Hello,

We are a toy brand and have our products made under contract. For next autumn we want an armoured toy T-Rex with a cockpit on its back, for children from six. We expect to sell 100,000 a year. We own the moulds and sometimes move them to another contractor, so any ordinary toy factory must be able to run them.

The roar is the selling point. With the dinosaur standing on a table in full armour, a child should make it lift its head, open its jaws by 27 degrees and roar, all with one finger. Small fingers will end up in that mouth, and it must not pinch them. The arms and legs should pose and stay where they are put.

The armour has to come off and go back on by hand, without tools. The animal must stand in full armour, bare, and in any mix of the two.

Our pilot figure is sold separately and rides in the cockpit under a cover that opens. He is 95 mm tall and weighs 25 g. Seated, he needs 42 mm of height and is 24 mm across the shoulders.

Children pick such toys up by the tail, so it should take 15 N at its tip from any side. Electrical parts run on 3 V from ordinary replaceable cells. EN 71 and EN IEC 62115 apply.

Our shelf box takes 450 mm of length, 120 mm of width and 240 mm of height, with the cockpit closed. Please keep the toy under 600 g with cells. We can pay 11 euros each from the factory, without packaging.

Kind regards

# The design

**What one finger may ask of a two-legged toy**

The toy stands on two feet and is worked by a push, so tipping is the first load case. I plan for 537 g, or 5.5 N with the pilot. Places below are measured rearward from the chin (x) and up from the floor.

The second case is 15 N at the tail tip. That is 15 × 169 = 2.5 N m at the tail's pivot, and it occurs with the toy in the hand, because a standing one tips long before. The third is a finger between the teeth.

**A level back, with the pilot over the hips**

An upright body looks tall on the shelf. But the neck pivot lies 91 mm from the hips, and with that line raised to 60 degrees the crest reaches about 237 mm. This uses up the 240 mm, and the pilot leans back by a further 36 degrees.

With a level back the trunk ends near 160 mm and the closed cockpit at 215.5 mm. Head and tail balance about hips at x = 187, 109 mm up. The legs stand 31.5 mm either side of the middle, which makes the feet 105 mm wide overall.

**The roar: a lever instead of a motor**

A motor would need gears, a control and a slipping clutch, since children hold the head. It would also compete with the cells for the belly. At 11 euros I use the child's finger: pressing the tail 15 degrees does everything.

An acetal lever on a 3 mm steel pin carries the tail. Its 11.5 mm crank pushes a long acetal link to a 14.7 mm crank on the neck, so the head rises 11 degrees. A short link ties the jaw to a post in the chest. As the head rises, the jaw's hinge moves about 2.7 mm away from that post, and on a 5.4 mm crank this swings the jaw wide. The geometry gives 33 degrees between the jaws. I estimate that play in the studs leaves 27.

If the head is held, a stiff link would load the neck. The long link is therefore bowed by 6 mm and should give way at under 30 N, until the lever meets its stop.

The jaw link has a 4 mm slot and can only pull. A light spring closes the mouth with about 0.01 N m, which is under 1 N on a finger 25 mm from the hinge.

**Finger force against tipping**

- The tail spring gives about 4 N on a 13 mm arm, or 0.05 N m. Lifting the head should add about 0.03. With friction I estimate 0.09 N m.
- At the first tail fin, 29 mm behind the pivot, that is 3.1 N.
- The centre of mass is estimated at x = 177 and the bare heels end at 212, so on these alone 5.27 N × 35 mm = 184 N mm would hold the toy down. At the fin, 48 mm behind the heels, it would tip at 3.8 N, and a child who presses on past the stop would knock it over.
- So the heel struts of the boots have runners, which carry the feet back to x = 277. Pressed down, the fin ends at 275, and a press on it can't tip the toy.
- At the tail tip, 0.5 N works the mechanism. The hips slip at 2 × 0.31 / 0.213 = 2.9 N before friction, and 5.27 × 100 / 123 = 4.3 N tips the toy.

**A tail that gets grabbed**

A plain acetal blade 3.5 mm thick and 11 mm deep has a section modulus of 22 mm³. Sideways, 15 N × 166 mm would stress it to 110 MPa and break it. As an H with two flanges, 2 mm thick and 13 mm wide, it has about 113 mm³ and sees 22 MPa, against a yield of about 60.

Pressed down, the lever's front arm bears on stop posts with 2535 / 28.5 = 89 N. Webs brace these posts.

**Joints that stay put**

Plain friction at the hips would wear. Pressing the first fin turns the body about the hips with up to 3.1 × 73 = 0.23 N m, or 0.11 each. A sprung acetal ring with six teeth runs on a cap with 24 notches. At 15 N and a radius of 9.7 mm, its 45 degree flanks would hold 0.15 N m before friction, and the hips would slip at 2 × 0.15 / 0.073 = 4.1 N on the fin. The spring is therefore of 1.3 mm wire and presses with 32 N, which holds 0.31 N m, or 8.5 N on the fin. A harder press clicks the body back a step, and the toy stays on its feet. Three lugs in curved grooves end the swing at 30 degrees each way.

The arms weigh little, so a squeezed O-ring holds each one, and a pin in a slot stops it at 45 degrees. Two smaller O-rings hold the canopy, which opens 80 degrees.

**Armour that springs on**

Screws need tools, and magnets cost money and are a swallowing hazard. Instead the armour walls, 1.8 mm thick, spring apart, and 45 degree nubs drop 0.4 or 0.6 mm into dimples. The thigh shields use two barbed hooks each.

There are seven pieces: helmet with jaw guard, trunk saddle with arms, tail cover, two shields and two boots. The saddle is the hard one. Its lower edges leave a 31 mm mouth and must pass a chest 45.6 mm wide, so each side spreads about 7.3 mm.

**Moulds that can move house**

At 100,000 a year nearly everything is injection moulded. Body and most armour are halves parted along their middle, with 1 degree of draft on walls and 0.6 on ribs. Nubs, dimples, pegs and screw bosses all point along the mould's opening, so plain two-plate moulds do. Only the canopy frame needs slides, for its side windows.

- ABS for the body (2 mm walls) and most armour: stiff, springy and easy to glue.
- PVC for tail, tail cover, arms, teeth and tongue, which take the knocks.
- Acetal for lever, links and detent rings, which slide.

Boots, heel struts, ankle bands and toe caps come in a left and a right shape, and each foot uses one of both. Eight moulds then serve both feet instead of sixteen. Springs are coiled, and the cell contacts are stamped from 0.4 mm brass.

**Sound, cells and wires**

Button cells are dangerous to children and poor at this current. Two AAA cells give 3 V and lie low in the belly. Their door hooks in at the rear and closes with a captive M2 screw in a brass insert.

A voice chip drives a bought 27 mm, 8 ohm speaker through a MOSFET bridge. With about 1 ohm of losses, the speaker gets (3/9)² × 8 / 2 = 0.44 W of its 0.5 W. A resettable 0.5 A fuse protects the supply. The long link pushes a small switch early in the stroke.

Three pairs of thin leads stay inside the trunk and cross no joint. Two pairs are clipped behind the long link.

**Built up from one side**

The right trunk half lies in a nest and takes its leg, battery box, sound parts, head, tail pin, tail and spring, in that order. The left half follows with its leg already fitted, and five screws close it. All twenty plastic-thread screws are 2.6 mm. Armour and cockpit pod are glued up aside and clipped on. For service, the left thigh shield, the tail cover and then the saddle come off, to reach four of the five trunk screws.

**Check against the request**

- Size: met, about 401 × 105 × 216 mm in a space of 450 × 120 × 240 mm.
- Mass: met on the estimate of 537 g against 600 g; weigh the first samples.
- One finger while standing: met by calculation in full armour. At the first fin 3.1 N works the roar, the hips hold 8.5 N before friction, and the runners keep the toy from tipping. Without its boots it tips there at 4.7 × 36 / 48 = 3.5 N, a margin of only 0.4 N. The runners stand out 65 mm behind the heels, so sideways knocks on them are to be tested. At 8.5 N on the fin they carry (8.5 × 48 - 184) / 65 = 3.4 N, and only the boots' nubs pass this on to the legs. Whether these hold is to be tested too; if they slip, they must go deeper.
- Jaws 27 degrees: to be tested. The estimate has no reserve, so loose studs would show here. If the samples fall short, the jaw's 5.4 mm crank must be shortened, which opens it wider.
- No pinching: met at the teeth by calculation, with under 1 N; other gaps to be tested with finger probes.
- Tail, 15 N: to be tested. The lever holds; the doubtful places are the stop posts and, for a sideways pull, the bosses that hold its pin. The stress at the roots of both has to be worked out before release.
- Poses hold: hips met by calculation for the 3.1 N press, in steps of 15 degrees; arms and canopy to be tested.
- Armour by hand: to be tested. I estimate 24 N and 1.0 % strain to spread the saddle, and ABS springs back from about 1.2 %. If it stays bent or is too stiff for a child, the mouth must be wider.
- Standing in any mix: to be tested. The centre of mass should stay between x = 160 and 186, over soles from 152 to 212. Helmet and saddle alone are the worst mix, 8 mm inside the toes.
- Pilot: height met, with about 46 mm over the seat for his 42 mm. Shoulder width is close, at about 26 mm for 24 mm. Leg room in the narrowing nose is in doubt: straight legs take at least 95 - 42 = 53 mm of a 55 mm floor. We need his leg measurements from you to lay this out, and it is then to be tested with the real figure.
- 3 V: met, by two AAA cells in series.
- EN 71 and EN IEC 62115: the door needs a tool and keeps its screw; the rest is to be tested.
- Ordinary factories: met, with slides in one mould only.
- 11 euros: not costed, so not shown; quotes for parts and assembly are needed before moulds are ordered. The hand-worked lever, shared foot moulds and two-plate tools serve it.

design.py (build123d, millimetres) builds the pieces and their assembly, and ends with product, the parts list, where each made piece names the folder of its shop programs. Its other words: bodies: what moves as one, the first standing still; joins: how the copies of a body hold; joints: a tree, each at 0 in the pose drawn; stops: copies that meet at the end of a range; loops: pins that close a linkage; followers: pushed along until they touch; springs: their two ends; cables: drawn only; order: each copy with the way it comes from, and how far; show: about six seconds of the product at work; carries: the load of its use; yearly: how many are made in a year; spec: the ratings, loads, sizes and flows of such a product; turn: leaves its place by turning; drives: what moves each axis; tools: tool points with their payload. Part 1 of 3:

FILE: design.py
"""Armoured tyrannosaur with a cockpit pod. Pressing the tail lifts the head, drops the jaw and starts a roar.

Shells are drawn in the side view: X runs rearward from the chin blade, Y up from the floor, Z out of the parting plane to the figure's left.
Each is its skin (what the cavity forms) less its room (what the core forms). SIDE stands them up in the product's frame.
"""
import math
from functools import cache

from build123d import *


LEFT, RIGHT = 1, -1
SIDE = Plane.XZ.location

# Axes, all across the body, and their ranges
TAIL_AXIS, TAIL_PRESS = (231, 109), 15  # hidden pivot
NECK_AXIS, NECK_LIFT = (104, 146), 11  # hidden pivot
JAW_AXIS, JAW_DROP = (71.5, 161.5), 33
SHOULDER, ARM_SWING = (112.5, 128), 45
ARM_ANGLES = {LEFT: 0, RIGHT: 18}
HIP, LEG_SWING = (187, 109), 30
CANOPY_AXIS, CANOPY_LIFT = (237.4, 208), 80

# Moulding
DRAFT, SLIGHT = 1.0, 0.6  # on walls; on ribs, posts and holes
SHELL = 2.0  # wall of the animal
PLATE = 1.8  # wall of the armour
WEB = 1.5  # rib that braces a post
AIR = 0.5  # between skin and armour
OVER = AIR + PLATE
SINK = 1.5  # bodies run this far past the parting plane and are trimmed there
TALL = 34  # reaches through any half shell
SEAM, SEAM_DEPTH = 0.8, 0.35  # engraved panel lines and wrinkles

# Fits and fastenings
RUN, LINK_PLAY, PIN_PLAY = 0.25, 0.2, 0.15  # play of a moulded journal, of a link on its stud, and of a hub on a steel pin
NUB = 1.8  # armour clips on: its walls spring apart, and 45 degree nubs, this wide at the tip, drop into dimples of the skin
DEEP, SHALLOW = 0.6, 0.4  # how far a nub drops in, on a springy wall and on a stiff one
GLUE, SLIP = 0.15, 0.15  # play of a cemented seat, and of a peg that only locates
LEAD = 0.3  # lead-in chamfer
PEG, PEG_LENGTH, PEG_POST = 2.6, 3.5, 4.8
SMALL_PEG, FIN_PEG_LENGTH, JOINT_PEG_LENGTH = 1.8, 1.3, 1.9
SCREW, SCREW_LENGTH, SHORT_SCREW = 2.6, 8, 6  # pan-head screws for plastics
SCREW_HEAD, SCREW_HEAD_HEIGHT = 4.9, 2.2
PILOT, CLEAR, WELL = 2.0, 2.9, 5.3
SCREW_SEAT = 1.6  # floor under a screw's head
PILOT_BOSS, WELL_BOSS = 5.2, 7.8


# ---------------------------------------------------------------- shaping tools


def section(x, low, high, wide, below, above, sink, straight):
    """Half outline across X: low to high in Y and wide in Z. below, above: 2 is an ellipse, 4 is nearly square."""
    k0, k1 = (8 / 3 * (2 ** (-1 / n) - 0.5) for n in (below, above))
    mid, half, rise = (low + high) / 2, (high - low) / 2, wide + sink
    lean = min(math.tan(math.radians(2 * DRAFT)) * rise, 0.1 * half)
    down, up = min(straight, 0), max(straight, 0)
    lower = shifted([(low, -sink), (low + lean, k0 * rise - sink), (mid - k0 * half, wide)], down)
    upper = shifted([(mid + k1 * half, wide), (high - lean, k1 * rise - sink), (high, -sink)], up)
    flat, knots = ([(mid + down + k0 * half, wide), (mid + up - k1 * half, wide)], [1 / 3, 1 / 3, 2 / 3, 2 / 3]) if straight else ([], [0.5, 0.5])
    arch = Edge.make_bspline([(x, y, z) for y, z in lower + flat + upper], [0, 0, 0, 0, *knots, 1, 1, 1, 1], 3)
    return Wire([arch, Edge.make_line((x, high + up, -sink), (x, low + down, -sink))])


def domed(row, depth, keep):
    """Rows that close an end over depth; keep is the share of the height that stays at the tip."""
    x, low, high, wide, *full = row
    mid, half = (low + high) / 2, (high - low) / 2
    return [(x + depth * (1 - math.sqrt(1 - f * f)), mid - half * (keep + (1 - keep) * f), mid + half * (keep + (1 - keep) * f), wide * f, *full)
            for f in (0.1, 0.25, 0.4, 0.55, 0.7, 0.82, 0.92, 1)]


def evened(rows, count):
    """Rows at even steps on curves that pass through the given ones without overshooting."""
    steps = [math.hypot(b[0] - a[0], max(abs(v - u) for u, v in zip(a[1:4], b[1:4]))) for a, b in zip(rows, rows[1:])]
    rates = [[(v - u) / h for u, v in zip(a, b)] for a, b, h in zip(rows, rows[1:], steps)]
    slopes = [rates[0], *([2 * p * q / (p + q) if p * q > 0 else 0 for p, q in zip(a, b)] for a, b in zip(rates, rates[1:])), rates[-1]]
    out = []
    for i in range(count):
        s, k = i * sum(steps) / (count - 1), 0
        while k < len(steps) - 1 and s > steps[k]:
            s, k = s - steps[k], k + 1
        t, h = s / steps[k], steps[k]
        out.append([(1 + 2 * t) * (1 - t) ** 2 * a + t * (1 - t) ** 2 * h * p + t * t * (3 - 2 * t) * b + t * t * (t - 1) * h * q for a, b, p,
                    q in zip(rows[k], rows[k + 1], slopes[k], slopes[k + 1])])
    return out


class Form:
    """A sculpted half body: rows of (place, low, high, half width, fullness below, fullness above).

    start, end: (depth, keep) rounds that end. upright: the rows follow each other in Y, and low and high are in X.
    straight: the flank runs on at full width by so much past its middle, upward or, if negative, downward; armour slides on from the other side."""

    def __init__(self, rows, start=None, end=None, upright=False, count=18, straight=0):
        self.rows, self.start, self.end, self.upright, self.count, self.straight = rows, start, end, upright, count, straight

    @cache
    def __call__(self, grow=0.0):
        """The solid, grown or shrunk all round."""
        rows = []
        for k, row in enumerate(self.rows):
            a, b = self.rows[max(k - 1, 0)], self.rows[min(k + 1, len(self.rows) - 1)]
            low, high, wide = (grow * math.hypot(1, (b[i] - a[i]) / (b[0] - a[0])) for i in (1, 2, 3))
            rows.append((row[0], row[1] - low, row[2] + high, row[3] + wide, row[4], row[-1]))
        for way, how in ((1, self.start), (-1, self.end)):
            first, *rest = rows[::way]
            first = (first[0] - way * grow * (1 if how else -0.1), *first[1:])
            rows = ((domed(first, way * (how[0] + grow), how[1]) if how else [first]) + rest)[::way]
        solid = Solid.make_loft([section(*row, SINK - 0.17 * grow, self.straight) for row in evened(rows, self.count)])
        return solid.mirror(Plane(origin=(0, 0, 0), z_dir=(1, -1, 0))) if self.upright else solid


class Facets:
    """A faceted half body: what lies under planes through three points each, on the side of the point inside."""

    def __init__(self, inside, *planes):
        self.inside, self.planes = Vector(inside), planes

    @cache
    def __call__(self, grow=0.0):
        solid = Solid.make_box(140, 90, TALL, Plane((self.inside.X - 70, self.inside.Y - 45, 0.17 * grow - SINK)))
        for a, b, c in (map(Vector, corners) for corners in self.planes):
            normal = (b - a).cross(c - a).normalized()
            solid = solid.split(Plane(a, z_dir=normal * math.copysign(1, normal.dot(a - self.inside))).offset(grow), keep=Keep.BOTTOM)
        return solid


def sides(points, z=0.0, inset=0.0):
    """The edges round corners (x, y) or (x, y, radius), moved inward by inset."""
    spots = [Vector(p[0], p[1], z) for p in points]
    turn = math.copysign(1, sum(a.X * b.Y - b.X * a.Y for a, b in zip(spots, spots[1:] + spots[:1])))
    corners = []
    for k, p in enumerate(spots):
        u, v = (p - spots[k - 1]).normalized(), (spots[(k + 1) % len(spots)] - p).normalized()
        p = p + Vector(-u.Y - v.Y, u.X + v.X) * (turn * inset / (1 + u.dot(v)))
        if len(points[k]) == 2:
            corners.append([p])
            continue
        radius, half = points[k][2] - inset * turn * math.copysign(1, u.cross(v).Z), math.acos(u.dot(v)) / 2
        corners.append([p - u * radius * math.tan(half), p + (v - u).normalized() * radius * (1 / math.cos(half) - 1), p + v * radius * math.tan(half)])
    edges = []
    for corner, following in zip(corners, corners[1:] + corners[:1]):
        edges += [Edge.make_three_point_arc(*corner)] if len(corner) == 3 else []
        edges.append(Edge.make_line(corner[-1], following[0]))
    return edges


def outline(points, z=0.0, inset=0.0):
    """The flat face within those corners, looking up."""
    face = Face(Wire(sides(points, z, inset)))
    return face if face.normal_at().Z > 0 else -face


def prism(points, z0=-3.0, z1=TALL, draft=DRAFT, inset=0.0):
    """The outline at z0, narrowing by draft toward z1."""
    if not draft:
        return Solid.extrude(outline(points, z0, inset), (0, 0, z1 - z0))
    ends = (z0, inset), (z1, inset + abs(z1 - z0) * math.tan(math.radians(draft)))
    faces = [outline(points, *end) for end in ends]
    for a, b in zip(*(sides(points, *end) for end in ends)):
        if a.geom_type == GeomType.LINE:
            faces.append(Face(Wire.make_polygon([a @ 0, a @ 1, b @ 1, b @ 0])))
        else:
            faces.append(Face.revolve(Edge.make_line(a @ 0, b @ 0), math.degrees(a.length / a.radius), Axis(a.arc_center, (a % 0).cross(a % 0.5))))
    return Solid(Shell(faces))


def window(points, z0=-3.0, z1=TALL):
    """An opening that the cavity forms: it widens outward."""
    return prism(points, z0, z1, -DRAFT)


def post(at, d, z0, z1, draft=DRAFT):
    """A round of diameter d at z0, narrowing by draft toward z1."""
    plane = Plane((*at, z0), x_dir=(0.6, 0.8, 0), z_dir=(0, 0, math.copysign(1, z1 - z0)))
    length = abs(z1 - z0)
    return Solid.make_cone(d / 2, d / 2 - length * math.tan(math.radians(draft)), length, plane) if draft else Solid.make_cylinder(d / 2, length, plane)


def band(points, width):
    """The outline of a strip along a line of points."""
    spots, left, right = [Vector(*p) for p in points], [], []
    for k, p in enumerate(spots):
        u = (p - spots[k - 1] if k else spots[1] - p).normalized()
        v = (spots[k + 1] - p).normalized() if k + 1 < len(spots) else u
        side = Vector(-u.Y - v.Y, u.X + v.X) * (width / 2 / (1 + u.dot(v)))
        left.append(((p + side).X, (p + side).Y))
        right.append(((p - side).X, (p - side).Y))
    return left + right[::-1]


def turned(at, profile):
    """A solid of revolution about Z through at, from corners (radius, z)."""
    plane = Plane((*at, 0), x_dir=(0.6, 0.8, 0), z_dir=(0.8, -0.6, 0))
    return Solid.revolve(Face(Wire.make_polygon([plane.from_local_coords(p) for p in profile])), 360, Axis((*at, 0), (0, 0, 1)))


def pin(at, d, z0, z1, draft=0.0):
    """A round from z0 to z1, where it is d across and has a lead-in."""
    root = d / 2 + abs(z1 - z0) * math.tan(math.radians(draft))
    return turned(at, [(0, z0), (root, z0), (d / 2, z1 - math.copysign(LEAD, z1 - z0)), (d / 2 - LEAD, z1), (0, z1)])


def bore(at, d, z0, z1, draft=SLIGHT):
    """A hole that opens at z0 with a lead-in and ends at z1, where it is d across. A shallow one has no draft."""
    way, depth = math.copysign(1, z1 - z0), abs(z1 - z0)
    mouth = d / 2 + (depth * math.tan(math.radians(draft)) if depth > 3 else 0)
    return turned(at, [(0, z0 - way * 0.2), (mouth + LEAD + 0.2, z0 - way * 0.2), (mouth, z0 + way * LEAD), (d / 2, z1), (0, z1)])


def eye(at, d, z0, z1):
    """A hole from z0 up to z1 with a lead-in at both ends."""
    mouth = d / 2 + LEAD + 0.2
    return turned(at, [(0, z0 - 0.2), (mouth, z0 - 0.2), (d / 2, z0 + LEAD), (d / 2, z1 - LEAD), (mouth, z1 + 0.2), (0, z1 + 0.2)])


def boss(at, d, z0=-4.0):
    """A post that stands on the inside of a shell and ends at z0, where it is d across."""
    return post(at, d, z0, TALL, -SLIGHT)


def rib(points, z0=-4.0):
    """A rib that stands on the inside of a shell and ends at z0, with that outline."""
    return prism(points, z0, TALL, -SLIGHT)


def web(start, end, z0=-4.0):
    """A straight rib that braces a post."""
    return rib(band([start, end], WEB), z0)


def arc_slot(centre, radius, start, end, width, z0, z1):
    """The way of a stop pin, between two angles."""
    path = Edge.make_three_point_arc(*((*polar(centre, radius, angle), z0) for angle in (start, (start + end) / 2, end)))
    return Solid.extrude(Face(Wire([path]).offset_2d(width / 2)), (0, 0, z1 - z0))


def spigots(spots, d=PEG, length=PEG_LENGTH):
    return [pin(at, d, 0.8, -length) for at in spots]


def nubs(places):
    """The nubs inside a piece of armour. places: the level of the skin and the depth, by place."""
    root = NUB / 2 + 1.3
    return [turned(at, [(0, z - depth), (NUB / 2, z - depth), (root, z - depth + 1.3), (root + (TALL - z) * math.tan(math.radians(DRAFT)), TALL), (0, TALL)])
            for at, (z, depth) in places.items()]


def dimples(places):
    """The seats of those nubs, which bear on their flanks."""
    return [turned(at, [(0, z - depth - 0.2), (NUB / 2 - 0.2, z - depth - 0.2), (NUB / 2 + 2.5, z - depth + 2.5), (0, z - depth + 2.5)]) for at, (z, depth) in places.items()]


def pads(places):
    """Flats for dimples where the skin falls away."""
    return [post(at, 6.2, z - 3, z, 5) for at, (z, _) in places.items()]


def half_hole(at, angle, d, length):
    """A hole that lies in the parting plane, from at along that angle."""
    return Solid.make_cylinder(d / 2, length, Plane((*at, 0), x_dir=(0, 0, -1), z_dir=(*polar((0, 0), 1, angle), 0)))


def sockets(spots, d, depth=PEG_LENGTH + 1.5):
    return [bore(at, d, 0, depth) for at in spots]


def wells(spots):
    """Counterbores for screws, from the outside down to their seats, and their clearance holes."""
    return [turned(at, [(0, -1), (CLEAR / 2, -1), (CLEAR / 2, SCREW_SEAT), (WELL / 2, SCREW_SEAT), (WELL / 2 + TALL * math.tan(math.radians(SLIGHT)), TALL), (0, TALL)])
            for at in spots]


def box(x0, x1, y0, y1):
    return [(x0, y0), (x1, y0), (x1, y1), (x0, y1)]


def shifted(points, dx, dy=0):
    return [(x + dx, y + dy, *rest) for x, y, *rest in points]


def polar(centre, radius, angle):
    return (centre[0] + radius * math.cos(math.radians(angle)), centre[1] + radius * math.sin(math.radians(angle)))


def bearing(start, end):
    """The angle of the line from start to end."""
    return math.degrees(math.atan2(end[1] - start[1], end[0] - start[0]))


def swung(point, centre, angle):
    """The point turned anticlockwise about the centre."""
    return polar(centre, math.dist(centre, point), bearing(centre, point) + angle)


def relief(form, grow, outlines, rounds=(), draft=0.0):
    """Raised plates that follow a form: what lies within the outlines and rounds (centre, diameter), out to the grown form."""
    stamps = [prism(points, draft=draft) for points in outlines] + [post(at, d, -3, TALL, draft) for at, d in rounds]
    return form(grow).intersect(Compound(stamps)).solids()


def engraving(form, grow, lines=(), panels=(), rings=()):
    """Seams along lines and rings (centre, diameter), and sunk panels, cut SEAM_DEPTH into the grown form."""
    stamps = [prism(points, draft=0) for points in [*(band(line, SEAM) for line in lines), *panels]]
    stamps += [turned(at, box(d / 2 - SEAM / 2, d / 2 + SEAM / 2, -3, TALL)) for at, d in rings]
    return Compound(stamps).cut(form(grow - SEAM_DEPTH)).solids()


def whole(half):
    """Both sides of a half body."""
    half = half.split(Plane.XY)
    return half.fuse(half.mirror(Plane.XY))


@cache
def shell(skin, room, level=0.0):
    """Skin less room, trimmed at the parting plane."""
    with BuildPart() as half:
        add(skin)
        add(room, mode=Mode.SUBTRACT)
        split(bisect_by=Plane.XY.offset(level))
    return half.part


def handed(piece, side):
    """The left-hand piece as it is, or its mirror image."""
    with BuildPart() as part:
        add(piece)
        if side == RIGHT:
            mirror(about=Plane.XY, mode=Mode.REPLACE)
    return part.part


# ---------------------------------------------------------------- head

HEAD = Form([(12.6, 146, 179.2, 8.8, 2.6), (30, 146, 182.4, 10.4, 2.6), (42, 143, 184.8, 12, 2.6, 2.5), (55, 136, 187, 14.8, 2.6, 2.4),
             (68, 127.5, 187.8, 17.2, 2.5, 2.7),
             (80, 122.5, 187, 17.4, 2.3, 2.8), (88, 122.8, 184.5, 16.8, 2.3, 2.7), (95, 122, 179.5, 15.6, 2.3, 2.5), (102, 123, 168, 14, 2.3, 2.3),
             (112, 125, 156, 12.8, 2.3, 2.3)], start=(8, 0.3))
PALATE, THROAT = 162.5, 66.5
SKULL_OUTLINE = [(5, PALATE), (60, PALATE), (THROAT, 152), (THROAT, 115), (101, 115), (107.5, 128), (108.5, 150, 3), (100.5, 151), (98, 156), (99, 176), (99, 200),
                 (5, 200)]
EYE = (55.5, 177.3)
NECK_WRINKLES = [[(81 + step, 157), (82.5 + step, 146), (81 + step, 135), (76 + step, 126)] for step in (-4, 0, 4)] + [[(96, 138), (93, 131), (86, 125)],
    [(75, 140), (73, 134), (69, 130)], [(71.8, 143), (70.3, 137), (67.5, 134)], [(88.3, 140), (87, 133)]]
EYE_WRINKLES = [[(44, 178), (51, 180.3), (59, 180.3)], [(46, 176), (52, 174.3), (58, 174.8)], [(21, 164), (27, 165)]]
SKULL_SCREWS = [(93.7, 144.4), (34, 171), (88, 175)]
HELMET_NUBS = {(46, 167): (12.7, SHALLOW), (82, 160): (17.3, SHALLOW)}
UPPER_PEGS, LOWER_PEGS, TONGUE_PEGS = (21, 41), (5, 31.5), (15, 26)  # along the rows of teeth
TRUNNION, TRUNNION_SHOULDER, TRUNNION_END = 5, 14.6, 18
JAW_PIN, JAW_PIN_LENGTH = 2, 24  # a dowel shut in between blind holes
JAW_EAR, JAW_EAR_GAP, JAW_HUB = 4.4, 1.7, 7  # half widths at the jaw's hinge
JAW_CRANK = polar(JAW_AXIS, 5.4, 214)
JAW_HOOK, SKULL_HOOK, HOOK = (64.5, 167.5), (79, 180), 1.8  # posts of the jaw spring
NECK_CRANK = (103, 131.3)  # inside, the stud of the long link; outside, the pegs that stop the neck
NECK_STOP_END = 16.9
STUD, LONG_STUD = 2.8, 4  # studs of the jaw link and of the long link
LINK_NEAR, LINK_FAR = 2, 5  # the long link lies this far to the right of the middle
KEEPER_AT, KEEPER = polar(NECK_CRANK, 2.2, 45), 3.6  # a post of the left half that keeps the long link on its stud


@cache
def skull_skin():
    with BuildPart() as skin:
        add(HEAD())
        add(engraving(HEAD, 0, NECK_WRINKLES + EYE_WRINKLES), mode=Mode.SUBTRACT)
        add(turned(EYE, [(0, 10), (2.4, 10), (2.3, 12.6), (1.7, 13.4), (0.8, 13.8), (0, 13.8)]))
        add(prism(SKULL_OUTLINE), mode=Mode.INTERSECT)
        add([post(at, TRUNNION + 2.2, 8, TRUNNION_SHOULDER) for at in (NECK_AXIS, NECK_CRANK)])
        add([pin(NECK_AXIS, TRUNNION, 12, TRUNNION_END), pin(NECK_CRANK, TRUNNION, 12, NECK_STOP_END)])
        add(post(NECK_CRANK, 2.2, 7, TALL, -SLIGHT), mode=Mode.SUBTRACT)
        add(dimples(HELMET_NUBS), mode=Mode.SUBTRACT)
    return skin.part


@cache
def skull_room(side):
    with BuildPart() as room:
        add(HEAD(-SHELL))
        add([prism(box(98, 115, 115, 134), -4, LINK_FAR + 0.6, 3), prism(box(94.5, 100, 115, 134), -4, JAW_EAR_GAP + 0.3, 3)])  # they let the links out of the throat
        add(rib(box(0, 58, 130, PALATE + SHELL - 0.3)), mode=Mode.SUBTRACT)
        add([boss(at, WELL_BOSS if side == LEFT else PILOT_BOSS) for at in SKULL_SCREWS], mode=Mode.SUBTRACT)
        add([boss(JAW_AXIS, 4.6, JAW_HUB + RUN), boss(SKULL_HOOK, 3.6, JAW_EAR_GAP)], mode=Mode.SUBTRACT)
        add([half_hole((x, PALATE - 0.5), 90, PEG + GLUE, SHELL + 1) for x in UPPER_PEGS])
        add(bore(JAW_AXIS, JAW_PIN, JAW_HUB + RUN, JAW_PIN_LENGTH / 2 + 0.2))
        add(boss(NECK_CRANK, LONG_STUD + 2.5, LINK_FAR + RUN), mode=Mode.SUBTRACT)
        if side == RIGHT:
            add(boss(SKULL_SCREWS[0], WELL_BOSS, SCREW_LENGTH), mode=Mode.SUBTRACT)
            add(sockets(SKULL_SCREWS, PILOT, SCREW_LENGTH - 0.5))
        else:
            add(boss(KEEPER_AT, KEEPER, RUN - LINK_NEAR), mode=Mode.SUBTRACT)
    return room.part


def skull_keeper():
    """On the left half: the keeper reaches across to the long link."""
    return [post(KEEPER_AT, KEEPER, RUN - LINK_NEAR, 1, -SLIGHT)]


def skull_studs():
    """On the right half: the stud of the long link and the post of the jaw spring."""
    return [pin(NECK_CRANK, LONG_STUD, LINK_FAR + 1, LINK_NEAR - 0.1), pin(SKULL_HOOK, HOOK, JAW_EAR_GAP + 1, 0.1 - JAW_EAR_GAP)]


def skull_dimple():
    """The hollow in the right side of the neck, opposite the screw."""
    return [post(SKULL_SCREWS[0], WELL, SCREW_LENGTH + 1.5, TALL, -DRAFT)]


def make_skull_left():
    with BuildPart() as part:
        add(shell(skull_skin(), skull_room(LEFT)))
        add(skull_keeper())
        add(wells(SKULL_SCREWS), mode=Mode.SUBTRACT)
    return part.part


def make_skull_right():
    with BuildPart() as part:
        add(shell(skull_skin(), skull_room(RIGHT)))
        add(skull_studs())
        add(skull_dimple(), mode=Mode.SUBTRACT)
        mirror(about=Plane.XY, mode=Mode.REPLACE)
    return part.part


JAW = Form([(14, 141.5, 159, 7.2, 2.6), (30, 141, 162, 8.8, 2.6), (45, 139.5, 165, 10.8, 2.4), (57, 136.5, 168, 11.6, 2.2), (72, 133, 168, 11, 2.1)], start=(6, 0.6),
           count=12)
GUM, GUM_SLOPE = (14, 150), 5  # the seat of the lower teeth rises rearward from here
JAW_OUTLINE = [(8, 130), (8, GUM[1] - 6 * math.tan(math.radians(GUM_SLOPE))), polar(GUM, 52, GUM_SLOPE), (68, 146), (68, 130)]
JAW_EAR_OUTLINE = [(56, 152.5), (60.5, 158), (61.5, 171.5, 2.5), (76.5, 163, 3.5), (72, 155.5), (66.5, 151)]
JAW_PEGS = [(24, 147), (58, 144.5)]
JAW_STUDS = [(JAW_CRANK, STUD), (JAW_HOOK, HOOK)]
GUARD_NUBS = {(50, 147): (11.3, SHALLOW)}


@cache
def jaw_skin():
    with BuildPart() as skin:
        add(JAW())
        add(engraving(JAW, 0, [[(x, 143.5), (x + 1.5, 133)] for x in (47, 51, 55, 59)]), mode=Mode.SUBTRACT)
        add(prism(JAW_OUTLINE, draft=SLIGHT), mode=Mode.INTERSECT)
        add(prism(JAW_EAR_OUTLINE, -1, JAW_EAR))
        add(post(JAW_AXIS, 5, JAW_EAR - 1, JAW_HUB))
        add(pads(GUARD_NUBS))
        add([*dimples(GUARD_NUBS), bore(JAW_AXIS, JAW_PIN + PIN_PLAY, JAW_HUB, JAW_EAR_GAP - 0.2)], mode=Mode.SUBTRACT)
    return skin.part


@cache
def jaw_room():
    with BuildPart() as room:
        add(JAW(-SHELL))
        add(prism(shifted(JAW_OUTLINE[:3], 0, -SHELL) + [(75, 152), (75, 128)], draft=SLIGHT), mode=Mode.INTERSECT)
        add(prism([(59.5, 149.5), (54, 175), (80, 175), (80, 149.5)], -4, JAW_EAR_GAP, 3))
        add([boss(at, PEG_POST) for at in JAW_PEGS], mode=Mode.SUBTRACT)
        add([half_hole(polar(polar(GUM, x, GUM_SLOPE), 0.5, GUM_SLOPE + 90), GUM_SLOPE - 90, PEG + GLUE, SHELL + 1) for x in LOWER_PEGS])
    return room.part


def jaw_spigots():
    """On the right half: two pegs, the crank's stud and the spring's post. Link and spring are hung on before the left half shuts them in."""
    return spigots(JAW_PEGS) + [pin(at, d, JAW_EAR_GAP + 1, -JAW_EAR_GAP - 1.4, SLIGHT) for at, d in JAW_STUDS]


def jaw_sockets():
    return sockets(JAW_PEGS, PEG + GLUE) + [bore(at, d + GLUE, JAW_EAR_GAP, JAW_EAR_GAP + 1.6) for at, d in JAW_STUDS]


def make_jaw_left():
    with BuildPart() as part:
        add(shell(jaw_skin(), jaw_room()))
        add(jaw_sockets(), mode=Mode.SUBTRACT)
    return part.part


def make_jaw_right():
    with BuildPart() as part:
        add(shell(jaw_skin(), jaw_room()))
        add(jaw_spigots())
        mirror(about=Plane.XY, mode=Mode.REPLACE)
    return part.part


GUM_PLATE, TOOTH_TIP = 1.2, 1.3  # tips are blunt enough to fill
# Teeth of one side: place along the row, distance from the middle, root diameter, length
UPPER_TEETH = [(15.8, 2.2, 3, 4), (20, 6.6, 3.8, 5.3), (25, 7.7, 3.8, 5.6), (30, 8.2, 3.8, 5.3), (34.5, 9.2, 2.6, 3.3), (38, 9.7, 2.6, 3), (41.5, 10.2, 2.4, 2.4),
               (45, 10.8, 2.4, 2)]
LOWER_TEETH = [(3.4, 2.2, 2.8, 3.4), (8.3, 4.9, 3, 4), (13.5, 5.6, 3, 4), (18.5, 6.4, 2.6, 3.4), (22.4, 7, 2.4, 3), (26, 7.5, 2.4, 2.7), (29.5, 8, 2.4, 2.3),
               (33, 8.5, 2.4, 2)]
UPPER_GUM = [(13.6, 3.4), (19, 8.7), (31, 10.4), (47, 12.4)]
LOWER_GUM = [(1.4, 3.4), (7, 6.5), (19, 8.1), (35, 10.2)]


def tooth_row(gum, teeth, pegs, holes=()):
    with BuildPart() as part:
        with BuildSketch():
            Polygon(*[(x, -y) for x, y in gum], *gum[::-1], align=None)
        extrude(amount=GUM_PLATE)
        for x, y, root, length in teeth:
            with Locations((x, y, GUM_PLATE), (x, -y, GUM_PLATE)):
                Cone(root / 2, TOOTH_TIP / 2, length, align=(Align.CENTER, Align.CENTER, Align.MIN))
        add(spigots([(x, 0) for x in pegs], PEG, 1.6))
        for x in holes:
            add(bore((x, 0), SMALL_PEG + GLUE, GUM_PLATE, -0.1), mode=Mode.SUBTRACT)
    return part.part


def make_upper_teeth():
    return tooth_row(UPPER_GUM, UPPER_TEETH, UPPER_PEGS)


def make_lower_teeth():
    return tooth_row(LOWER_GUM, LOWER_TEETH, LOWER_PEGS, TONGUE_PEGS)


TONGUE = Form([(9, -2.4, 2.4, 1.2, 2.6), (22, -4, 4, 1.6, 2.6), (34, -5, 5, 1.6, 2.6)], start=(4, 0.3), count=10)


def make_tongue():
    with BuildPart() as part:
        add(TONGUE().moved(Pos(0, 0, 0.9)))
        split(bisect_by=Plane.XY)
        add(spigots([(x, 0) for x in TONGUE_PEGS], SMALL_PEG, GUM_PLATE - 0.1))
    return part.part


LIP, LIP_TEETH = 161, [(19.3, 23), (24.5, 29), (31.5, 34.5)]  # the helmet's own teeth hang from its lip, between these places
HELMET_OUTLINE = [(5, 157.5), (12, 157.2), (12.5, 160.3), (13.6, 160.3), (14, 157), (16, 157), (17, LIP),
                  *(corner for a, b in LIP_TEETH for corner in ((a, LIP), (a + 0.5, 157.8), (b - 0.7, 157.8), (b, LIP))),
                  (52, 160.5), (57.5, 163), (61, 162.5), (64, 156.5), (80, 156.5), (84, 154), (95, 152.3), (98.5, 155), (99.5, 163), (100.3, 176), (100.3, 200), (5, 200)]
EYE_WINDOW = [(39, 178), (50, 181.5), (58.5, 182, 2), (62.5, 178, 2), (55, 172.3, 3), (48, 174)]
LIP_WINDOW = [(19.5, 163.3), (20, 166), (22.5, 167.6), (26.3, 167.8), (28.5, 165), (27.8, 163.2)]
NOSE_PLATE = [(4, 155), (17, 155), (17, 166), (14, 167.5), (15.5, 172), (20.5, 178.5), (30, 181.5), (41, 184.3), (41, 196), (4, 196)]
NOSE_STRIPE, STRIPE_WIDTH = box(3, 40, 165, 197), 5
NOSE_GRILLE = [[(x, 178), (x - 2, 190)] for x in (22.5, 26, 29.5, 33)] + [[(6, y + 1), (18, y - 1)] for y in (167.5, 170, 172.5, 175)]
BROW = Form([(32, 168, 184.5, 10.6, 2.6), (41, 168, 187.5, 13.2, 2.9), (47, 168, 190.6, 14.6, 3), (60, 168, 192.6, 16.6, 3), (70, 168, 192.3, 17, 3),
             (79, 168, 190, 15.5, 2.6)], count=10)
BROW_OUTLINE = [(35.5, 179), (35, 181.3), (42, 184.8), (44, 197), (70.5, 197), (73.5, 187), (65, 181), (59, 183.3), (50, 182.6)]
BROW_HOLLOW = [(46, 184), (47, 188), (68, 189), (69, 186), (65, 183.5), (59, 185.2)]
BROW_SEAMS = [[(45, 185), (52, 187.3), (61, 188), (68, 184.5)]]
CHEEK_PLATES = [[(29.5, 176), (38, 176.3), (47, 172.6), (55.5, 171), (61, 174), (62.5, 171), (57, 164.2), (50, 162), (30.5, 162.3)],
                [(89.5, 181), (96, 177), (98, 163), (93, 160.5), (88, 166)], [(88.5, 158.5), (96.5, 160), (96, 154), (90.5, 154.5)]]
HELMET_SEAMS = [[(32, 173.5), (44, 171), (54, 169)], [(32, 170), (43, 168)], [(32, 166.5), (42, 165), (54, 165.5)], [(54.8, 167.3), (57.3, 167), (60.3, 171.5)],
                *([(x, 168.7), (x + 2.3, 166.7)] for x in (45, 47.5, 50)), *([(x, 162.7), (x + 0.9, 163.9)] for x in range(33, 49, 3))]
SNOUT_SEAMS = [[(18.5, 173), (28, 174.5)], [(17.5, 170), (28, 171)], [(23, 177.5), (31, 179.3)]]
CREST = [[(49, 188), (56, 194.5), (61, 194.8), (61, 188)], [(62.8, 188), (64, 194.6), (69, 194.3), (70.5, 188)],
         [(72, 187), (78, 195), (88.5, 195), (88.5, 194), (83, 187)], [(85.5, 185), (89, 190.5), (98, 190), (98, 189), (92.5, 181)]]
CREST_WIDTH, CREST_PEG_LENGTH = 2.8, 1.6
CREST_PEGS = [(57.6, 191.8), (81, 191.5)]
VENT_SEAT, VENT_PEGS = 19.8, [(68.5, 173.5), (77, 178)]
VENT_PAD = [(64, 170), (67.5, 176), (76.5, 183), (82, 183), (77, 170)]
CHEEK_HEAD, CHEEK_HEAD_HEIGHT = 6.4, 1.2  # a pin in each cheek hinges the jaw guard to the helmet, on the jaw's axis
CHEEK_JOURNAL, CHEEK_JOURNAL_LENGTH, CHEEK_SEAT = 4.4, 2.3, 19.9


@cache
def helmet_skin():
    with BuildPart() as skin:
        add(HEAD(OVER))
        add(engraving(HEAD, OVER, SNOUT_SEAMS), mode=Mode.SUBTRACT)
        add(relief(HEAD, OVER + 0.6, [NOSE_PLATE, *CHEEK_PLATES]))
        add(engraving(HEAD, OVER + 0.6, HELMET_SEAMS, rings=[((93, 169), 6.5)]), mode=Mode.SUBTRACT)
        add(HEAD(OVER + 1.2) & prism(NOSE_STRIPE, z1=STRIPE_WIDTH))
        add(engraving(HEAD, OVER + 1.2, NOSE_GRILLE), mode=Mode.SUBTRACT)
        add(relief(BROW, 0, [BROW_OUTLINE], draft=DRAFT))
        add(engraving(BROW, 0, BROW_SEAMS), mode=Mode.SUBTRACT)
        add([prism(fin, -1, CREST_WIDTH, 6) for fin in CREST])
        add(prism(VENT_PAD, 8, VENT_SEAT))
        add(post(JAW_AXIS, CHEEK_JOURNAL + 2.6, 17, CHEEK_SEAT))
        add(prism(HELMET_OUTLINE), mode=Mode.INTERSECT)
        add([window(EYE_WINDOW, 5), window(LIP_WINDOW, 5), bore(JAW_AXIS, PEG + GLUE, CHEEK_SEAT, CHEEK_SEAT - 2.9)], mode=Mode.SUBTRACT)
        add([post(at, SMALL_PEG + GLUE, 12, TALL, 0) for at in VENT_PEGS], mode=Mode.SUBTRACT)
    return skin.part


@cache
def helmet_room():
    with BuildPart() as room:
        add(HEAD(AIR))
        add(relief(BROW, -PLATE, [BROW_HOLLOW], draft=DRAFT))
        add(prism(VENT_PAD, 7, VENT_SEAT - PLATE, inset=PLATE))
        add(nubs(HELMET_NUBS), mode=Mode.SUBTRACT)
    return room.part


def make_helmet_left():
    with BuildPart() as part:
        add(shell(helmet_skin(), helmet_room()))
        add(spigots(CREST_PEGS, PEG, CREST_PEG_LENGTH))
    return part.part


def make_helmet_right():
    with BuildPart() as part:
        add(shell(helmet_skin(), helmet_room()))
        add(sockets(CREST_PEGS, PEG + GLUE, CREST_PEG_LENGTH + 0.15), mode=Mode.SUBTRACT)
        mirror(about=Plane.XY, mode=Mode.REPLACE)
    return part.part


def make_cheek_pin():
    with BuildPart() as part:
        add(post((0, 0), CHEEK_HEAD, 0, CHEEK_HEAD_HEIGHT, 5))
        add(pin((0, 0), CHEEK_JOURNAL, 0.5, -CHEEK_JOURNAL_LENGTH))
        add(spigots([(0, 0)], PEG, CHEEK_JOURNAL_LENGTH + 1.9))
        add(post((0, 0), PEG, 0.3, TALL, -DRAFT), mode=Mode.SUBTRACT)
    return part.part


VENT_OUTLINE = [(62, 169), (65.5, 177), (76, 185.3), (88.5, 185), (88, 183), (86.5, 182), (84.5, 175.5), (81.5, 175.3), (81, 172), (78, 169)]
VENT_GRILLES = [[(68, 171), (70.5, 175), (80, 175), (79.5, 172.5), (77.5, 171)], [(73.5, 178), (77, 181.8), (85, 181.8), (83.8, 178)]]
VENT_HOLES = [(x + 2 * k, y) for x, y in ((70.6, 172.1), (71.8, 173.9), (76.2, 179), (77.4, 180.8)) for k in range(4)]
VENT_THICKNESS, VENT_FLARE, GRILLE_FLOOR = 2.4, 4, 1.8


def cheek_vent(side):
    with BuildPart() as part:
        add(prism(VENT_OUTLINE, 0, 2 * VENT_THICKNESS, 5))
        split(bisect_by=Plane((*VENT_OUTLINE[0], VENT_THICKNESS)).rotated((0, -VENT_FLARE, 0)), keep=Keep.BOTTOM)
        add([prism(grille, GRILLE_FLOOR, 2 * VENT_THICKNESS, -3) for grille in VENT_GRILLES], mode=Mode.SUBTRACT)
        add([post(at, 1.1, GRILLE_FLOOR - 0.6, TALL, 0) for at in VENT_HOLES], mode=Mode.SUBTRACT)
        add(spigots(VENT_PEGS, SMALL_PEG, 1.4))
    return handed(part.part, side)


def make_cheek_vent_left():
    return cheek_vent(LEFT)


def make_cheek_vent_right():
    return cheek_vent(RIGHT)


GUARD = Form([(11.3, 138.6, 166, 10.6, 3.2), (25, 138, 168, 12.4, 3.2), (39.5, 136, 172.5, 15.2, 3), (50, 126.5, 178, 19.1, 3.2), (62, 117, 183, 22.1, 3.8),
              (84, 114, 187, 22.3, 4)], start=(7, 0.8), count=16)
GUARD_OUTLINE = [(5, 151), (14, 151.4), (14.6, 155.3), (18.3, 155.3), (19, 151.8), (22, 152), (22.7, 155.3), (25.7, 155.3), (26.5, 152.3), (30, 152.5),
                 (40, 155), (45, 159), (58, 160.5), (61.5, 165.5), (66, 168.5), (79, 168.5, 7), (79.5, 145, 12), (70, 133.5, 14), (61, 130),
                 (56, 131.5), (54.5, 136), (52, 136), (44, 127.5), (5, 127.5)]
GUARD_PLATE = [(39, 151.5), (46, 157.8), (58, 159.3), (64.5, 157), (66, 152), (62, 147), (57, 145), (55.5, 138), (47, 137), (43, 141)]
GUARD_STRIPS = [[(47.5, 156.5), (58, 158), (63, 156.2), (63.8, 154), (47.5, 154)], [(44, 151.8), (63, 151.8), (60.5, 148.3), (45, 149.8)]]
CHEEK_PAD = [(58, 129), (58.5, 142.5), (65.5, 145.5), (69.5, 151), (82, 151), (82, 129)]
PAD_SEAMS = [[(62.5, 142.5), (65, 130)], [(67, 145), (74, 134)], [(70.5, 148.5), (80, 143)], [(65, 143.6), (69.5, 131.5)], [(69, 146.6), (78.5, 138.5)]]
STRIP_SEAMS = [[(x, 149.2), (x + 0.3, 152.4)] for x in (47.5, 49.7, 51.9, 54.1)]
GUARD_SEAMS = [[(27, 149.5), (37, 150)], [(28, 147), (39, 147.5)], [(27.5, 144.5), (40, 145)], [(20, 141), (39, 141.5)]]
CHIN = (11, 141.3)  # root of the chin blade
CHIN_BLOCK = [(9.8, 151), (9.8, 145.5), (CHIN[0], 145), (CHIN[0], 137.5), (16, 136.5), (18, 139), (16, 151)]
CHIN_LENGTH = 11
CHIN_TENON, CHIN_TENON_LENGTH = (3.6, 3), 2.6
GUARD_PEGS = [(11.5, 148.3)]
GUARD_GAP, GUARD_GAP_WIDTH = box(38, 60, 110, 142), 9  # the guard is open under the throat, so that its sides can spring


@cache
def guard_skin():
    with BuildPart() as skin:
        add(GUARD())
        add(engraving(GUARD, 0, GUARD_SEAMS, rings=[((22.5, 146), 5)]), mode=Mode.SUBTRACT)
        add(relief(GUARD, 0.7, [GUARD_PLATE, CHEEK_PAD]))
        add(engraving(GUARD, 0.7, PAD_SEAMS), mode=Mode.SUBTRACT)
        add(relief(GUARD, 1.4, GUARD_STRIPS, [(JAW_AXIS, 11)]))
        add(engraving(GUARD, 1.4, STRIP_SEAMS), mode=Mode.SUBTRACT)
        add(prism(CHIN_BLOCK, -1, 7.5))
        add(prism(GUARD_OUTLINE), mode=Mode.INTERSECT)
        add([post(JAW_AXIS, CHEEK_JOURNAL + RUN, 15, TALL, 0), post(JAW_AXIS, CHEEK_HEAD + RUN, CHEEK_SEAT + CHEEK_JOURNAL_LENGTH - 0.2, TALL, -DRAFT)],
            mode=Mode.SUBTRACT)
    return skin.part


@cache
def guard_room():
    width, height = (size + GLUE for size in CHIN_TENON)
    with BuildPart() as room:
        add(GUARD(-PLATE))
        add(prism(GUARD_GAP, -4, GUARD_GAP_WIDTH, 3))
        add(nubs(GUARD_NUBS), mode=Mode.SUBTRACT)
        add(prism(shifted(box(-1, 5, -height / 2, height / 2), *CHIN), -1, width / 2, 0))
    return room.part


def make_jaw_guard_left():
    with BuildPart() as part:
        add(shell(guard_skin(), guard_room()))
        add(spigots(GUARD_PEGS, SMALL_PEG, FIN_PEG_LENGTH))
    return part.part


def make_jaw_guard_right():
    with BuildPart() as part:
        add(shell(guard_skin(), guard_room()))
        add(sockets(GUARD_PEGS, SMALL_PEG + GLUE, FIN_PEG_LENGTH + 0.15), mode=Mode.SUBTRACT)
        mirror(about=Plane.XY, mode=Mode.REPLACE)
    return part.part


CHIN_ROOT, CHIN_TIP, CHIN_DROP = (13, 7), (6, 3.4), 0.6  # width and height at each end


def chin_core():
    return [prism(box(x - 0.9, x + 0.9, -1.6, 1.6), -1, 4, 3) for x in (-3.2, 3.2)]


def make_chin_blade():
    with BuildPart() as part:
        with BuildSketch():
            RectangleRounded(*CHIN_ROOT, 0.8)
        with BuildSketch(Plane.XY.offset(CHIN_LENGTH)):
            with Locations((0, -CHIN_DROP)):
                RectangleRounded(*CHIN_TIP, 0.8)
        loft()
        add(chin_core(), mode=Mode.SUBTRACT)
        with BuildSketch():
            Rectangle(*CHIN_TENON)
        extrude(amount=-CHIN_TENON_LENGTH)
        chamfer(part.edges().group_by(Axis.Z)[0], LEAD)
    return part.part


# ---------------------------------------------------------------- trunk and what it hides

TRUNK = Form([(89, 121, 158, 16.8, 2.5, 2.8), (97, 111.5, 160, 18.6, 2.4, 2.8), (108, 102, 160.5, 20.4, 2.4, 2.7), (120, 96.5, 160.5, 22, 2.5, 2.6),
              (135, 88.5, 160, 22.8, 2.6, 2.5), (150, 81, 159, 21.4, 2.9, 2.5),
              (168, 75.5, 157.5, 20.2, 3.2, 2.6), (190, 72.5, 155, 20.2, 3.2, 2.7), (208, 75, 150, 20, 3.2, 2.7), (222, 82.5, 142, 18.6, 2.8, 2.7),
              (240, 85, 131.5, 16.4, 2.6, 2.6)], count=20)
TRUNK_OUTLINE = [(92.5, 105), (93, 118), (95.5, 131), (99.5, 142), (99.5, 148.5), (102, 152.5), (103.5, 170), (236, 170), (236, 104), (223, 84.5), (223, 60), (100, 60)]
TRUNK_SCREWS = [(214.5, 86.5), (117, 151), (163, 149), (200, 141), (145, 108)]
ARMOUR_NUBS = {(135, 124): (22.7, DEEP), (221, 112): (18.7, DEEP)}
BELLY_WRINKLES = [[(x + 5, y + 11), (x - 1, y - 3)] for x, y in ((98, 111), (102, 107), (106, 104), (134, 89), (138, 87))] + [[(219, 92), (223, 80)],
    [(210, 82), (212, 72)]]
CHEST_POST = (108, 117)  # anchor of the jaw link
TAIL_PIN, TAIL_PIN_LENGTH, LEVER_HUB = 3, 28, 8  # a dowel shut in between blind holes
HIP_HUB, HIP_FACE, HIP_INNER, HIP_PAD = 12, 20.9, 17.6, 25
HIP_TUBE, HIP_TUBE_END, HIP_PLAY = 15.4, 8.4, 0.2  # the hub's journal is a tube that stands inward from the wall
HIP_STOPS, HIP_STOP, HIP_STOP_RADIUS, HIP_STOP_DEPTH = (30, 150, 270), 3.6, 9.3, 1.5  # three lugs on the leg run in curved grooves
EAR, EAR_REACH, CHANNEL_END = 4, 16, 7.5  # two ears of the hip detent slide in channels of the trunk
LEVER_CRANK = polar(TAIL_AXIS, 11.5, 240)
LEVER_ARM, STOP = (204, 118), 4  # the rounded tip of the lever's front arm, and its stop posts
LEVER_TIP, REST_ANGLE = 2.5, 250
REST_STOP = polar(LEVER_ARM, LEVER_TIP + STOP / 2 + 0.1, REST_ANGLE)
PRESS_STOP = swung(polar(LEVER_ARM, LEVER_TIP + STOP / 2 + 0.1, REST_ANGLE - 180), TAIL_AXIS, -TAIL_PRESS)
SPRING_X, SPRING_FOOT, SPRING_HEAD = 218, 118, 135.5
SPRING_SEAT = [(-5.3, -2.5), (-4.1, -2.5), (-4.1, 0.1), (4.1, 0.1), (4.1, -2.5), (5.3, -2.5), (5.3, 1.4), (-5.3, 1.4)]
SEAT_OVER = 4  # the right half carries the spring's whole seat, this far past the parting
LINK_GUIDES, GUIDE = [(120, 130.7), (150, 127), (208, 107.2)], 6
LEAD_CLIPS, CLIP_SLOT, CLIP_END = [(130.2, 122), (139.2, 122)], 1.7, 8  # each holds a pair of leads behind the long link
SPEAKER, SPEAKER_HEIGHT, SPEAKER_AT, SPEAKER_TILT = 27, 4.5, (123.5, 104.5), -26
SOUND_SLOTS = [(112.5, 99.8), (116.5, 98), (120.5, 96.3), (124.5, 94.3), (128.5, 92.2)]
BAY_AT, BAY_TILT = (179.5, 85), -7  # middle of the battery box's mouth
BAY_LENGTH, BAY_WIDTH, BAY_DEPTH, BAY_WALL = 49.4, 22, 11.2, 1.3
FLANGE_FRONT, FLANGE_REAR, DOOR_FRONT, DOOR_REAR, DOOR_SCREW = -37, 30, -34, 26.5, -29.3
BOARD_AT, BOARD_SIZE, BOARD_LEVEL, BOARD_THICKNESS = (140, 141), (30, 20), 9, 0.8
BOARD_HOLES = [(-11.5, 6), (11.5, -6)]
SWITCH_AT, SWITCH_SIZE, SWITCH_LEVEL = (172, 135.5), (9, 5.6, 5), 5.8
PLUNGER, PLUNGER_OUT = 2.2, 3.6


def in_bay(points):
    """Points along and above the battery box's mouth, in the side view."""
    return [swung((BAY_AT[0] + u, BAY_AT[1] + v), BAY_AT, BAY_TILT) for u, v in points]


def at_speaker(points):
    """Points across and behind the speaker's face, in the side view."""
    return [swung((SPEAKER_AT[0] + u, SPEAKER_AT[1] + v), SPEAKER_AT, SPEAKER_TILT) for u, v in points]


def ear_channel(way):
    """The channel for the detent's ear on that side of the hip, and the slot in it with its lead-in."""
    def along(start, end, half):
        return shifted(box(*sorted((way * start, way * end)), -half, half), *HIP)
    slot = along(HIP_TUBE / 2 + 3, EAR_REACH + 0.4, (EAR + RUN) / 2)
    return rib(along(HIP_PAD / 2 - 0.7, EAR_REACH + 0.4 + WEB, EAR / 2 + WEB), CHANNEL_END).cut(
        prism(slot, CHANNEL_END - 1, TALL, SLIGHT), prism(slot, CHANNEL_END - 0.1, CHANNEL_END + 0.6, 45, -0.5))


@cache
def trunk_skin():
    with BuildPart() as skin:
        add(TRUNK())
        add(engraving(TRUNK, 0, BELLY_WRINKLES), mode=Mode.SUBTRACT)
        add(post(HIP, HIP_PAD, 17, HIP_FACE))
        add(prism(TRUNK_OUTLINE), mode=Mode.INTERSECT)
        add(prism(in_bay(box(DOOR_FRONT - 0.2, DOOR_REAR + 0.2, -20, 0.1)), draft=-SLIGHT), mode=Mode.SUBTRACT)
        add([window(band([polar(at, 3, SPEAKER_TILT - 90), polar(at, 3, SPEAKER_TILT + 90)], 1.3)) for at in SOUND_SLOTS], mode=Mode.SUBTRACT)
        add([bore(HIP, HIP_HUB + HIP_PLAY, HIP_FACE, HIP_TUBE_END - 0.2), post(NECK_AXIS, TRUNNION + RUN, 12, TALL, 0)], mode=Mode.SUBTRACT)
        add([arc_slot(HIP, HIP_STOP_RADIUS, angle - LEG_SWING, angle + LEG_SWING, HIP_STOP + RUN, HIP_FACE - HIP_STOP_DEPTH, TALL) for angle in HIP_STOPS],
            mode=Mode.SUBTRACT)
        add(dimples(ARMOUR_NUBS), mode=Mode.SUBTRACT)
    return skin.part


def switch_outline(play):
    (x, y), (length, height, _) = SWITCH_AT, SWITCH_SIZE
    return box(x - length / 2 - play, x + length / 2 + play, y - height / 2 - play, y + height / 2 + play)


def board_posts():
    """The board lies in the right half with its parts toward the middle."""
    return shifted(BOARD_HOLES, *BOARD_AT)


def guide_outlines():
    return [shifted(box(-0.6, 0.6, -GUIDE / 2, GUIDE / 2), *at) for at in LINK_GUIDES]

@cache
def trunk_room(side):
    rim, roof = SPEAKER / 2, BAY_DEPTH + BAY_WALL
    crank, pull = bearing(NECK_AXIS, NECK_CRANK), bearing(CHEST_POST, JAW_CRANK)
    mouth, lead_in = (TRUNNION + RUN) / 2, TRUNNION_SHOULDER + RUN + LEAD + 0.2
    seat = -SEAT_OVER if side == RIGHT else SEAT_OVER + RUN
    with BuildPart() as room:
        add(TRUNK(-SHELL))
        add([boss(at, WELL_BOSS if side == LEFT else PILOT_BOSS) for at in TRUNK_SCREWS], mode=Mode.SUBTRACT)
        # journals of hip, neck and tail; the posts of the stops and of the jaw link
        add([boss(HIP, HIP_PAD, HIP_INNER), boss(NECK_AXIS, TRUNNION + 3, TRUNNION_SHOULDER + RUN), boss(TAIL_AXIS, TAIL_PIN + 4, LEVER_HUB + RUN)], mode=Mode.SUBTRACT)
        add([boss(HIP, HIP_TUBE, HIP_TUBE_END), ear_channel(-1), ear_channel(1)], mode=Mode.SUBTRACT)
        add(turned(NECK_AXIS, [(0, TRUNNION_SHOULDER), (mouth + LEAD + RUN, TRUNNION_SHOULDER), (mouth - 0.2, lead_in), (0, lead_in)]))
        add([boss(REST_STOP, STOP, LINK_FAR + RUN), boss(PRESS_STOP, STOP), boss(CHEST_POST, STUD + 2.6, JAW_EAR_GAP)], mode=Mode.SUBTRACT)
        add([web(PRESS_STOP, (SPRING_X - 5, SPRING_HEAD - 1.2), seat), web(TAIL_AXIS, polar(TAIL_AXIS, 12, 180), LEVER_HUB + 1)], mode=Mode.SUBTRACT)
        add(web(polar(CHEST_POST, -5, pull), polar(CHEST_POST, 6, pull), JAW_EAR_GAP + 0.5), mode=Mode.SUBTRACT)
        # groove for the neck's stop peg
        add(boss(swung(NECK_CRANK, NECK_AXIS, -NECK_LIFT / 2), TRUNNION + 7.5, TRUNNION_SHOULDER + RUN), mode=Mode.SUBTRACT)
        add(arc_slot(NECK_AXIS, math.dist(NECK_AXIS, NECK_CRANK), crank - NECK_LIFT, crank, TRUNNION + RUN, TRUNNION_SHOULDER, NECK_STOP_END + RUN))
        add(bore(TAIL_AXIS, TAIL_PIN, LEVER_HUB + RUN, TAIL_PIN_LENGTH / 2 + 0.2))
        # seat of the tail spring, guides of the long link
        add(rib(shifted(SPRING_SEAT, SPRING_X, SPRING_HEAD), seat), mode=Mode.SUBTRACT)
        add([rib(guide, LINK_FAR + RUN if side == RIGHT else RUN - LINK_NEAR) for guide in guide_outlines()], mode=Mode.SUBTRACT)
        # cradle of the speaker
        add([rib(at_speaker([(end * (rim - 2), -1.4), (end * (rim + 1.5), -1.4), (end * (rim + 1.5), 4.2), (end * (rim - 2), 4.2), (end * (rim - 2), 3),
                             (end * (rim + 0.3), 3),
                             (end * (rim + 0.3), -0.2), (end * (rim - 2), -0.2)])) for end in (-1, 1)], mode=Mode.SUBTRACT)
        add(rib(at_speaker(box(-9.8, 12, -7, -4.1)), 4.6), mode=Mode.SUBTRACT)  # backs the ends of the sound slots
        # grooves for the battery box's flange
        add([rib(in_bay([(u + end * 2.6, -1.4 - drop), (u - end * 1.5, -1.4 - drop), (u - end * 1.5, 2.8), (u + end * 2.6, 2.8), (u + end * 2.6, BAY_WALL + 0.3),
                         (u - end * 0.3, BAY_WALL + 0.3),
                         (u - end * 0.3, -0.2 - drop), (u + end * 2.6, -0.2 - drop)])) for u, end, drop in ((FLANGE_FRONT, 1, 0), (FLANGE_REAR, -1, BAY_WALL))],
                         mode=Mode.SUBTRACT)
        add([rib(in_bay(box(-18, -9, roof + 0.3, roof + 1.5))), *(rib(in_bay(box(u - 0.6, u + 0.6, 3, 9)), BAY_WIDTH / 2 + BAY_WALL + RUN) for u in (-14, 21))],
            mode=Mode.SUBTRACT)
        if side == RIGHT:
            add(rib(box(SPRING_X - 0.6, SPRING_X + 0.6, SPRING_HEAD - 2.5, SPRING_HEAD + 0.6), TAIL_SPRING[1] / 2 + RUN), mode=Mode.SUBTRACT)
            add([rib(shifted(box(start, start + 2.4, -0.6, 0.6), *at), CLIP_END) for at in LEAD_CLIPS for start in (CLIP_SLOT / 2, -CLIP_SLOT / 2 - 2.4)],
                mode=Mode.SUBTRACT)
            add([boss(at, PILOT_BOSS, BOARD_LEVEL) for at in board_posts()], mode=Mode.SUBTRACT)
            add(rib(switch_outline(1.2), SWITCH_LEVEL - 0.5), mode=Mode.SUBTRACT)
            add([prism(switch_outline(GLUE / 2), 0, SWITCH_LEVEL, 0), prism(switch_outline(-0.3), 1, 16)])
            add(sockets(TRUNK_SCREWS, PILOT, 11) + [bore(at, PILOT, BOARD_LEVEL, BOARD_LEVEL + 7) for at in board_posts()])
        else:
            add(rib(box(SPRING_X - 0.6, SPRING_X + 0.6, SPRING_HEAD - 2.5, SPRING_HEAD + 0.6), seat + 0.2), mode=Mode.SUBTRACT)
            add(bore(CHEST_POST, STUD + GLUE, JAW_EAR_GAP, JAW_EAR_GAP + 6))
    return room.part


def trunk_studs():
    """On the right half: the stud that carries the jaw link and enters the left half, and the rest of the spring's seat."""
    return [pin(CHEST_POST, STUD, JAW_EAR_GAP + 1, -JAW_EAR_GAP - 2.5), prism(shifted(SPRING_SEAT, SPRING_X, SPRING_HEAD), -SEAT_OVER, 1, -SLIGHT)]


def trunk_guides():
    """On the left half: the guides reach across to the long link."""
    return [prism(guide, RUN - LINK_NEAR, 1, -SLIGHT) for guide in guide_outlines()]


def make_trunk_left():
    with BuildPart() as part:
        add(shell(trunk_skin(), trunk_room(LEFT)))
        add(trunk_guides())
        add(wells(TRUNK_SCREWS), mode=Mode.SUBTRACT)
    return part.part


def make_trunk_right():
    with BuildPart() as part:
        add(shell(trunk_skin(), trunk_room(RIGHT)))
        add(trunk_studs())
        mirror(about=Plane.XY, mode=Mode.REPLACE)
    return part.part


# The linkage
LEVER_WEB, LEVER_RIM, LEVER_HALF = 3.5, 2, 6.5  # the lever is an H in section, 13 wide, for side loads on the tail
LEVER_OUTLINE = [(LEVER_ARM[0], SPRING_FOOT), (223, SPRING_FOOT), (232, 114), (246, 113), (267.5, 108.5, 3), (266, 97.5, 3), (245, 101.5), (234, 103), (226, 105),
                 (LEVER_ARM[0], LEVER_ARM[1] - LEVER_TIP + 0.3)]
LEVER_POCKET = [(LEVER_ARM[0] - 1, SPRING_FOOT), *LEVER_OUTLINE[1:-1]]
LEVER_BOSS, CRANK_WIDTH = 7.6, 8
TAIL_KEYS, KEY = [(244, 107.4), (260, 104.3)], 3.5  # pins of the tail that go through the lever's web
JAW_LINK_THICKNESS, JAW_LINK_WIDTH, EYE_WALL = 2.8, 3.4, 1.7
JAW_SLOT = 4  # the jaw link only pulls: with something in the mouth, the crank's stud runs down this slot
LONG_LINK_WIDTH, LINK_BOW = 5, 6  # the long link is bowed: with the head held, it springs and lets the lever reach its stop
LINK_LUG = SWITCH_AT[0] + SWITCH_SIZE[0] / 2 + PLUNGER_OUT + 0.5


def make_tail_lever():
    with BuildPart() as part:
        add(prism(LEVER_OUTLINE, 0, LEVER_HALF, SLIGHT))
        add(prism(LEVER_POCKET, LEVER_WEB / 2, LEVER_HALF + 1, -SLIGHT, LEVER_RIM), mode=Mode.SUBTRACT)
        with BuildSketch():
            add(outline(band([TAIL_AXIS, LEVER_CRANK], CRANK_WIDTH - 0.8)))
            add(outline(shifted([(-2.3, -1), (2.3, -1), (2.3, 1), (1, 3), (-1, 3), (-2.3, 1)], SPRING_X, SPRING_FOOT)))
            with Locations(LEVER_CRANK):
                Circle(CRANK_WIDTH / 2)
        extrude(amount=LEVER_WEB / 2)
        add([post(TAIL_AXIS, LEVER_BOSS, 0, LEVER_HUB), post(LEVER_ARM, 2 * LEVER_TIP, 0, LEVER_HUB, SLIGHT)])
        mirror(about=Plane.XY)
        add(pin(LEVER_CRANK, LONG_STUD, 0, -LINK_FAR - 0.8))
        add(eye(TAIL_AXIS, TAIL_PIN + PIN_PLAY, -LEVER_HUB, LEVER_HUB), mode=Mode.SUBTRACT)
        add([eye(at, KEY + RUN, -LEVER_WEB / 2, LEVER_WEB / 2) for at in TAIL_KEYS], mode=Mode.SUBTRACT)
    return part.part


def link_eye(at, stud, thickness):
    """The hole for a stud that enters from the link's right."""
    return [bore(at, stud + LINK_PLAY, 0, thickness, 0)]


def make_long_link():
    ends, thickness = [NECK_CRANK, LEVER_CRANK], LINK_FAR - LINK_NEAR
    with BuildPart() as part:
        with BuildSketch():
            with BuildLine():
                SagittaArc(*ends, LINK_BOW)
            trace(line_width=LONG_LINK_WIDTH)
            with Locations(*ends):
                Circle(LONG_STUD / 2 + EYE_WALL)
            add(outline([(LINK_LUG, 116.5), (LINK_LUG + 6, 114.5), (LINK_LUG + 2.5, SWITCH_AT[1] + 2.5), (LINK_LUG, SWITCH_AT[1] + 2.5)]))
        extrude(amount=thickness, dir=(0, 0, 1))
        add([*link_eye(NECK_CRANK, LONG_STUD, thickness), bore(LEVER_CRANK, LONG_STUD + LINK_PLAY, thickness, 0, 0)], mode=Mode.SUBTRACT)
    return part.part


def make_jaw_link():
    along = bearing(JAW_CRANK, CHEST_POST)
    with BuildPart() as part:
        with BuildSketch():
            add(outline(band([JAW_CRANK, CHEST_POST], JAW_LINK_WIDTH)))
            with Locations(CHEST_POST):
                Circle(STUD / 2 + EYE_WALL)
            with Locations(polar(JAW_CRANK, JAW_SLOT / 2, along)):
                SlotCenterToCenter(JAW_SLOT, STUD + 2 * EYE_WALL, along)
                SlotCenterToCenter(JAW_SLOT, STUD + LINK_PLAY, along, mode=Mode.SUBTRACT)
        extrude(amount=JAW_LINK_THICKNESS, dir=(0, 0, 1))
        add(link_eye(CHEST_POST, STUD, JAW_LINK_THICKNESS), mode=Mode.SUBTRACT)
    return part.part


# Hip detent: a cap is keyed and screwed to the leg's hub behind the journal, and a spring presses the detent's teeth into its notches
HIP_END = HIP_TUBE_END - 0.2  # of the hub
HIP_KEY, HIP_KEY_DEPTH, HIP_KEY_TIGHT = 8.2, 2.5, 0.06  # a hexagon, across its flats
HIP_CAP, HIP_CAP_THICKNESS, HIP_WELL_DEPTH = 23, 2, 2.3
DETENT_THICKNESS, DETENT_TEETH, DETENT_GAP = 2, 6, 0.1  # the teeth seat on their flanks, with this gap between the faces
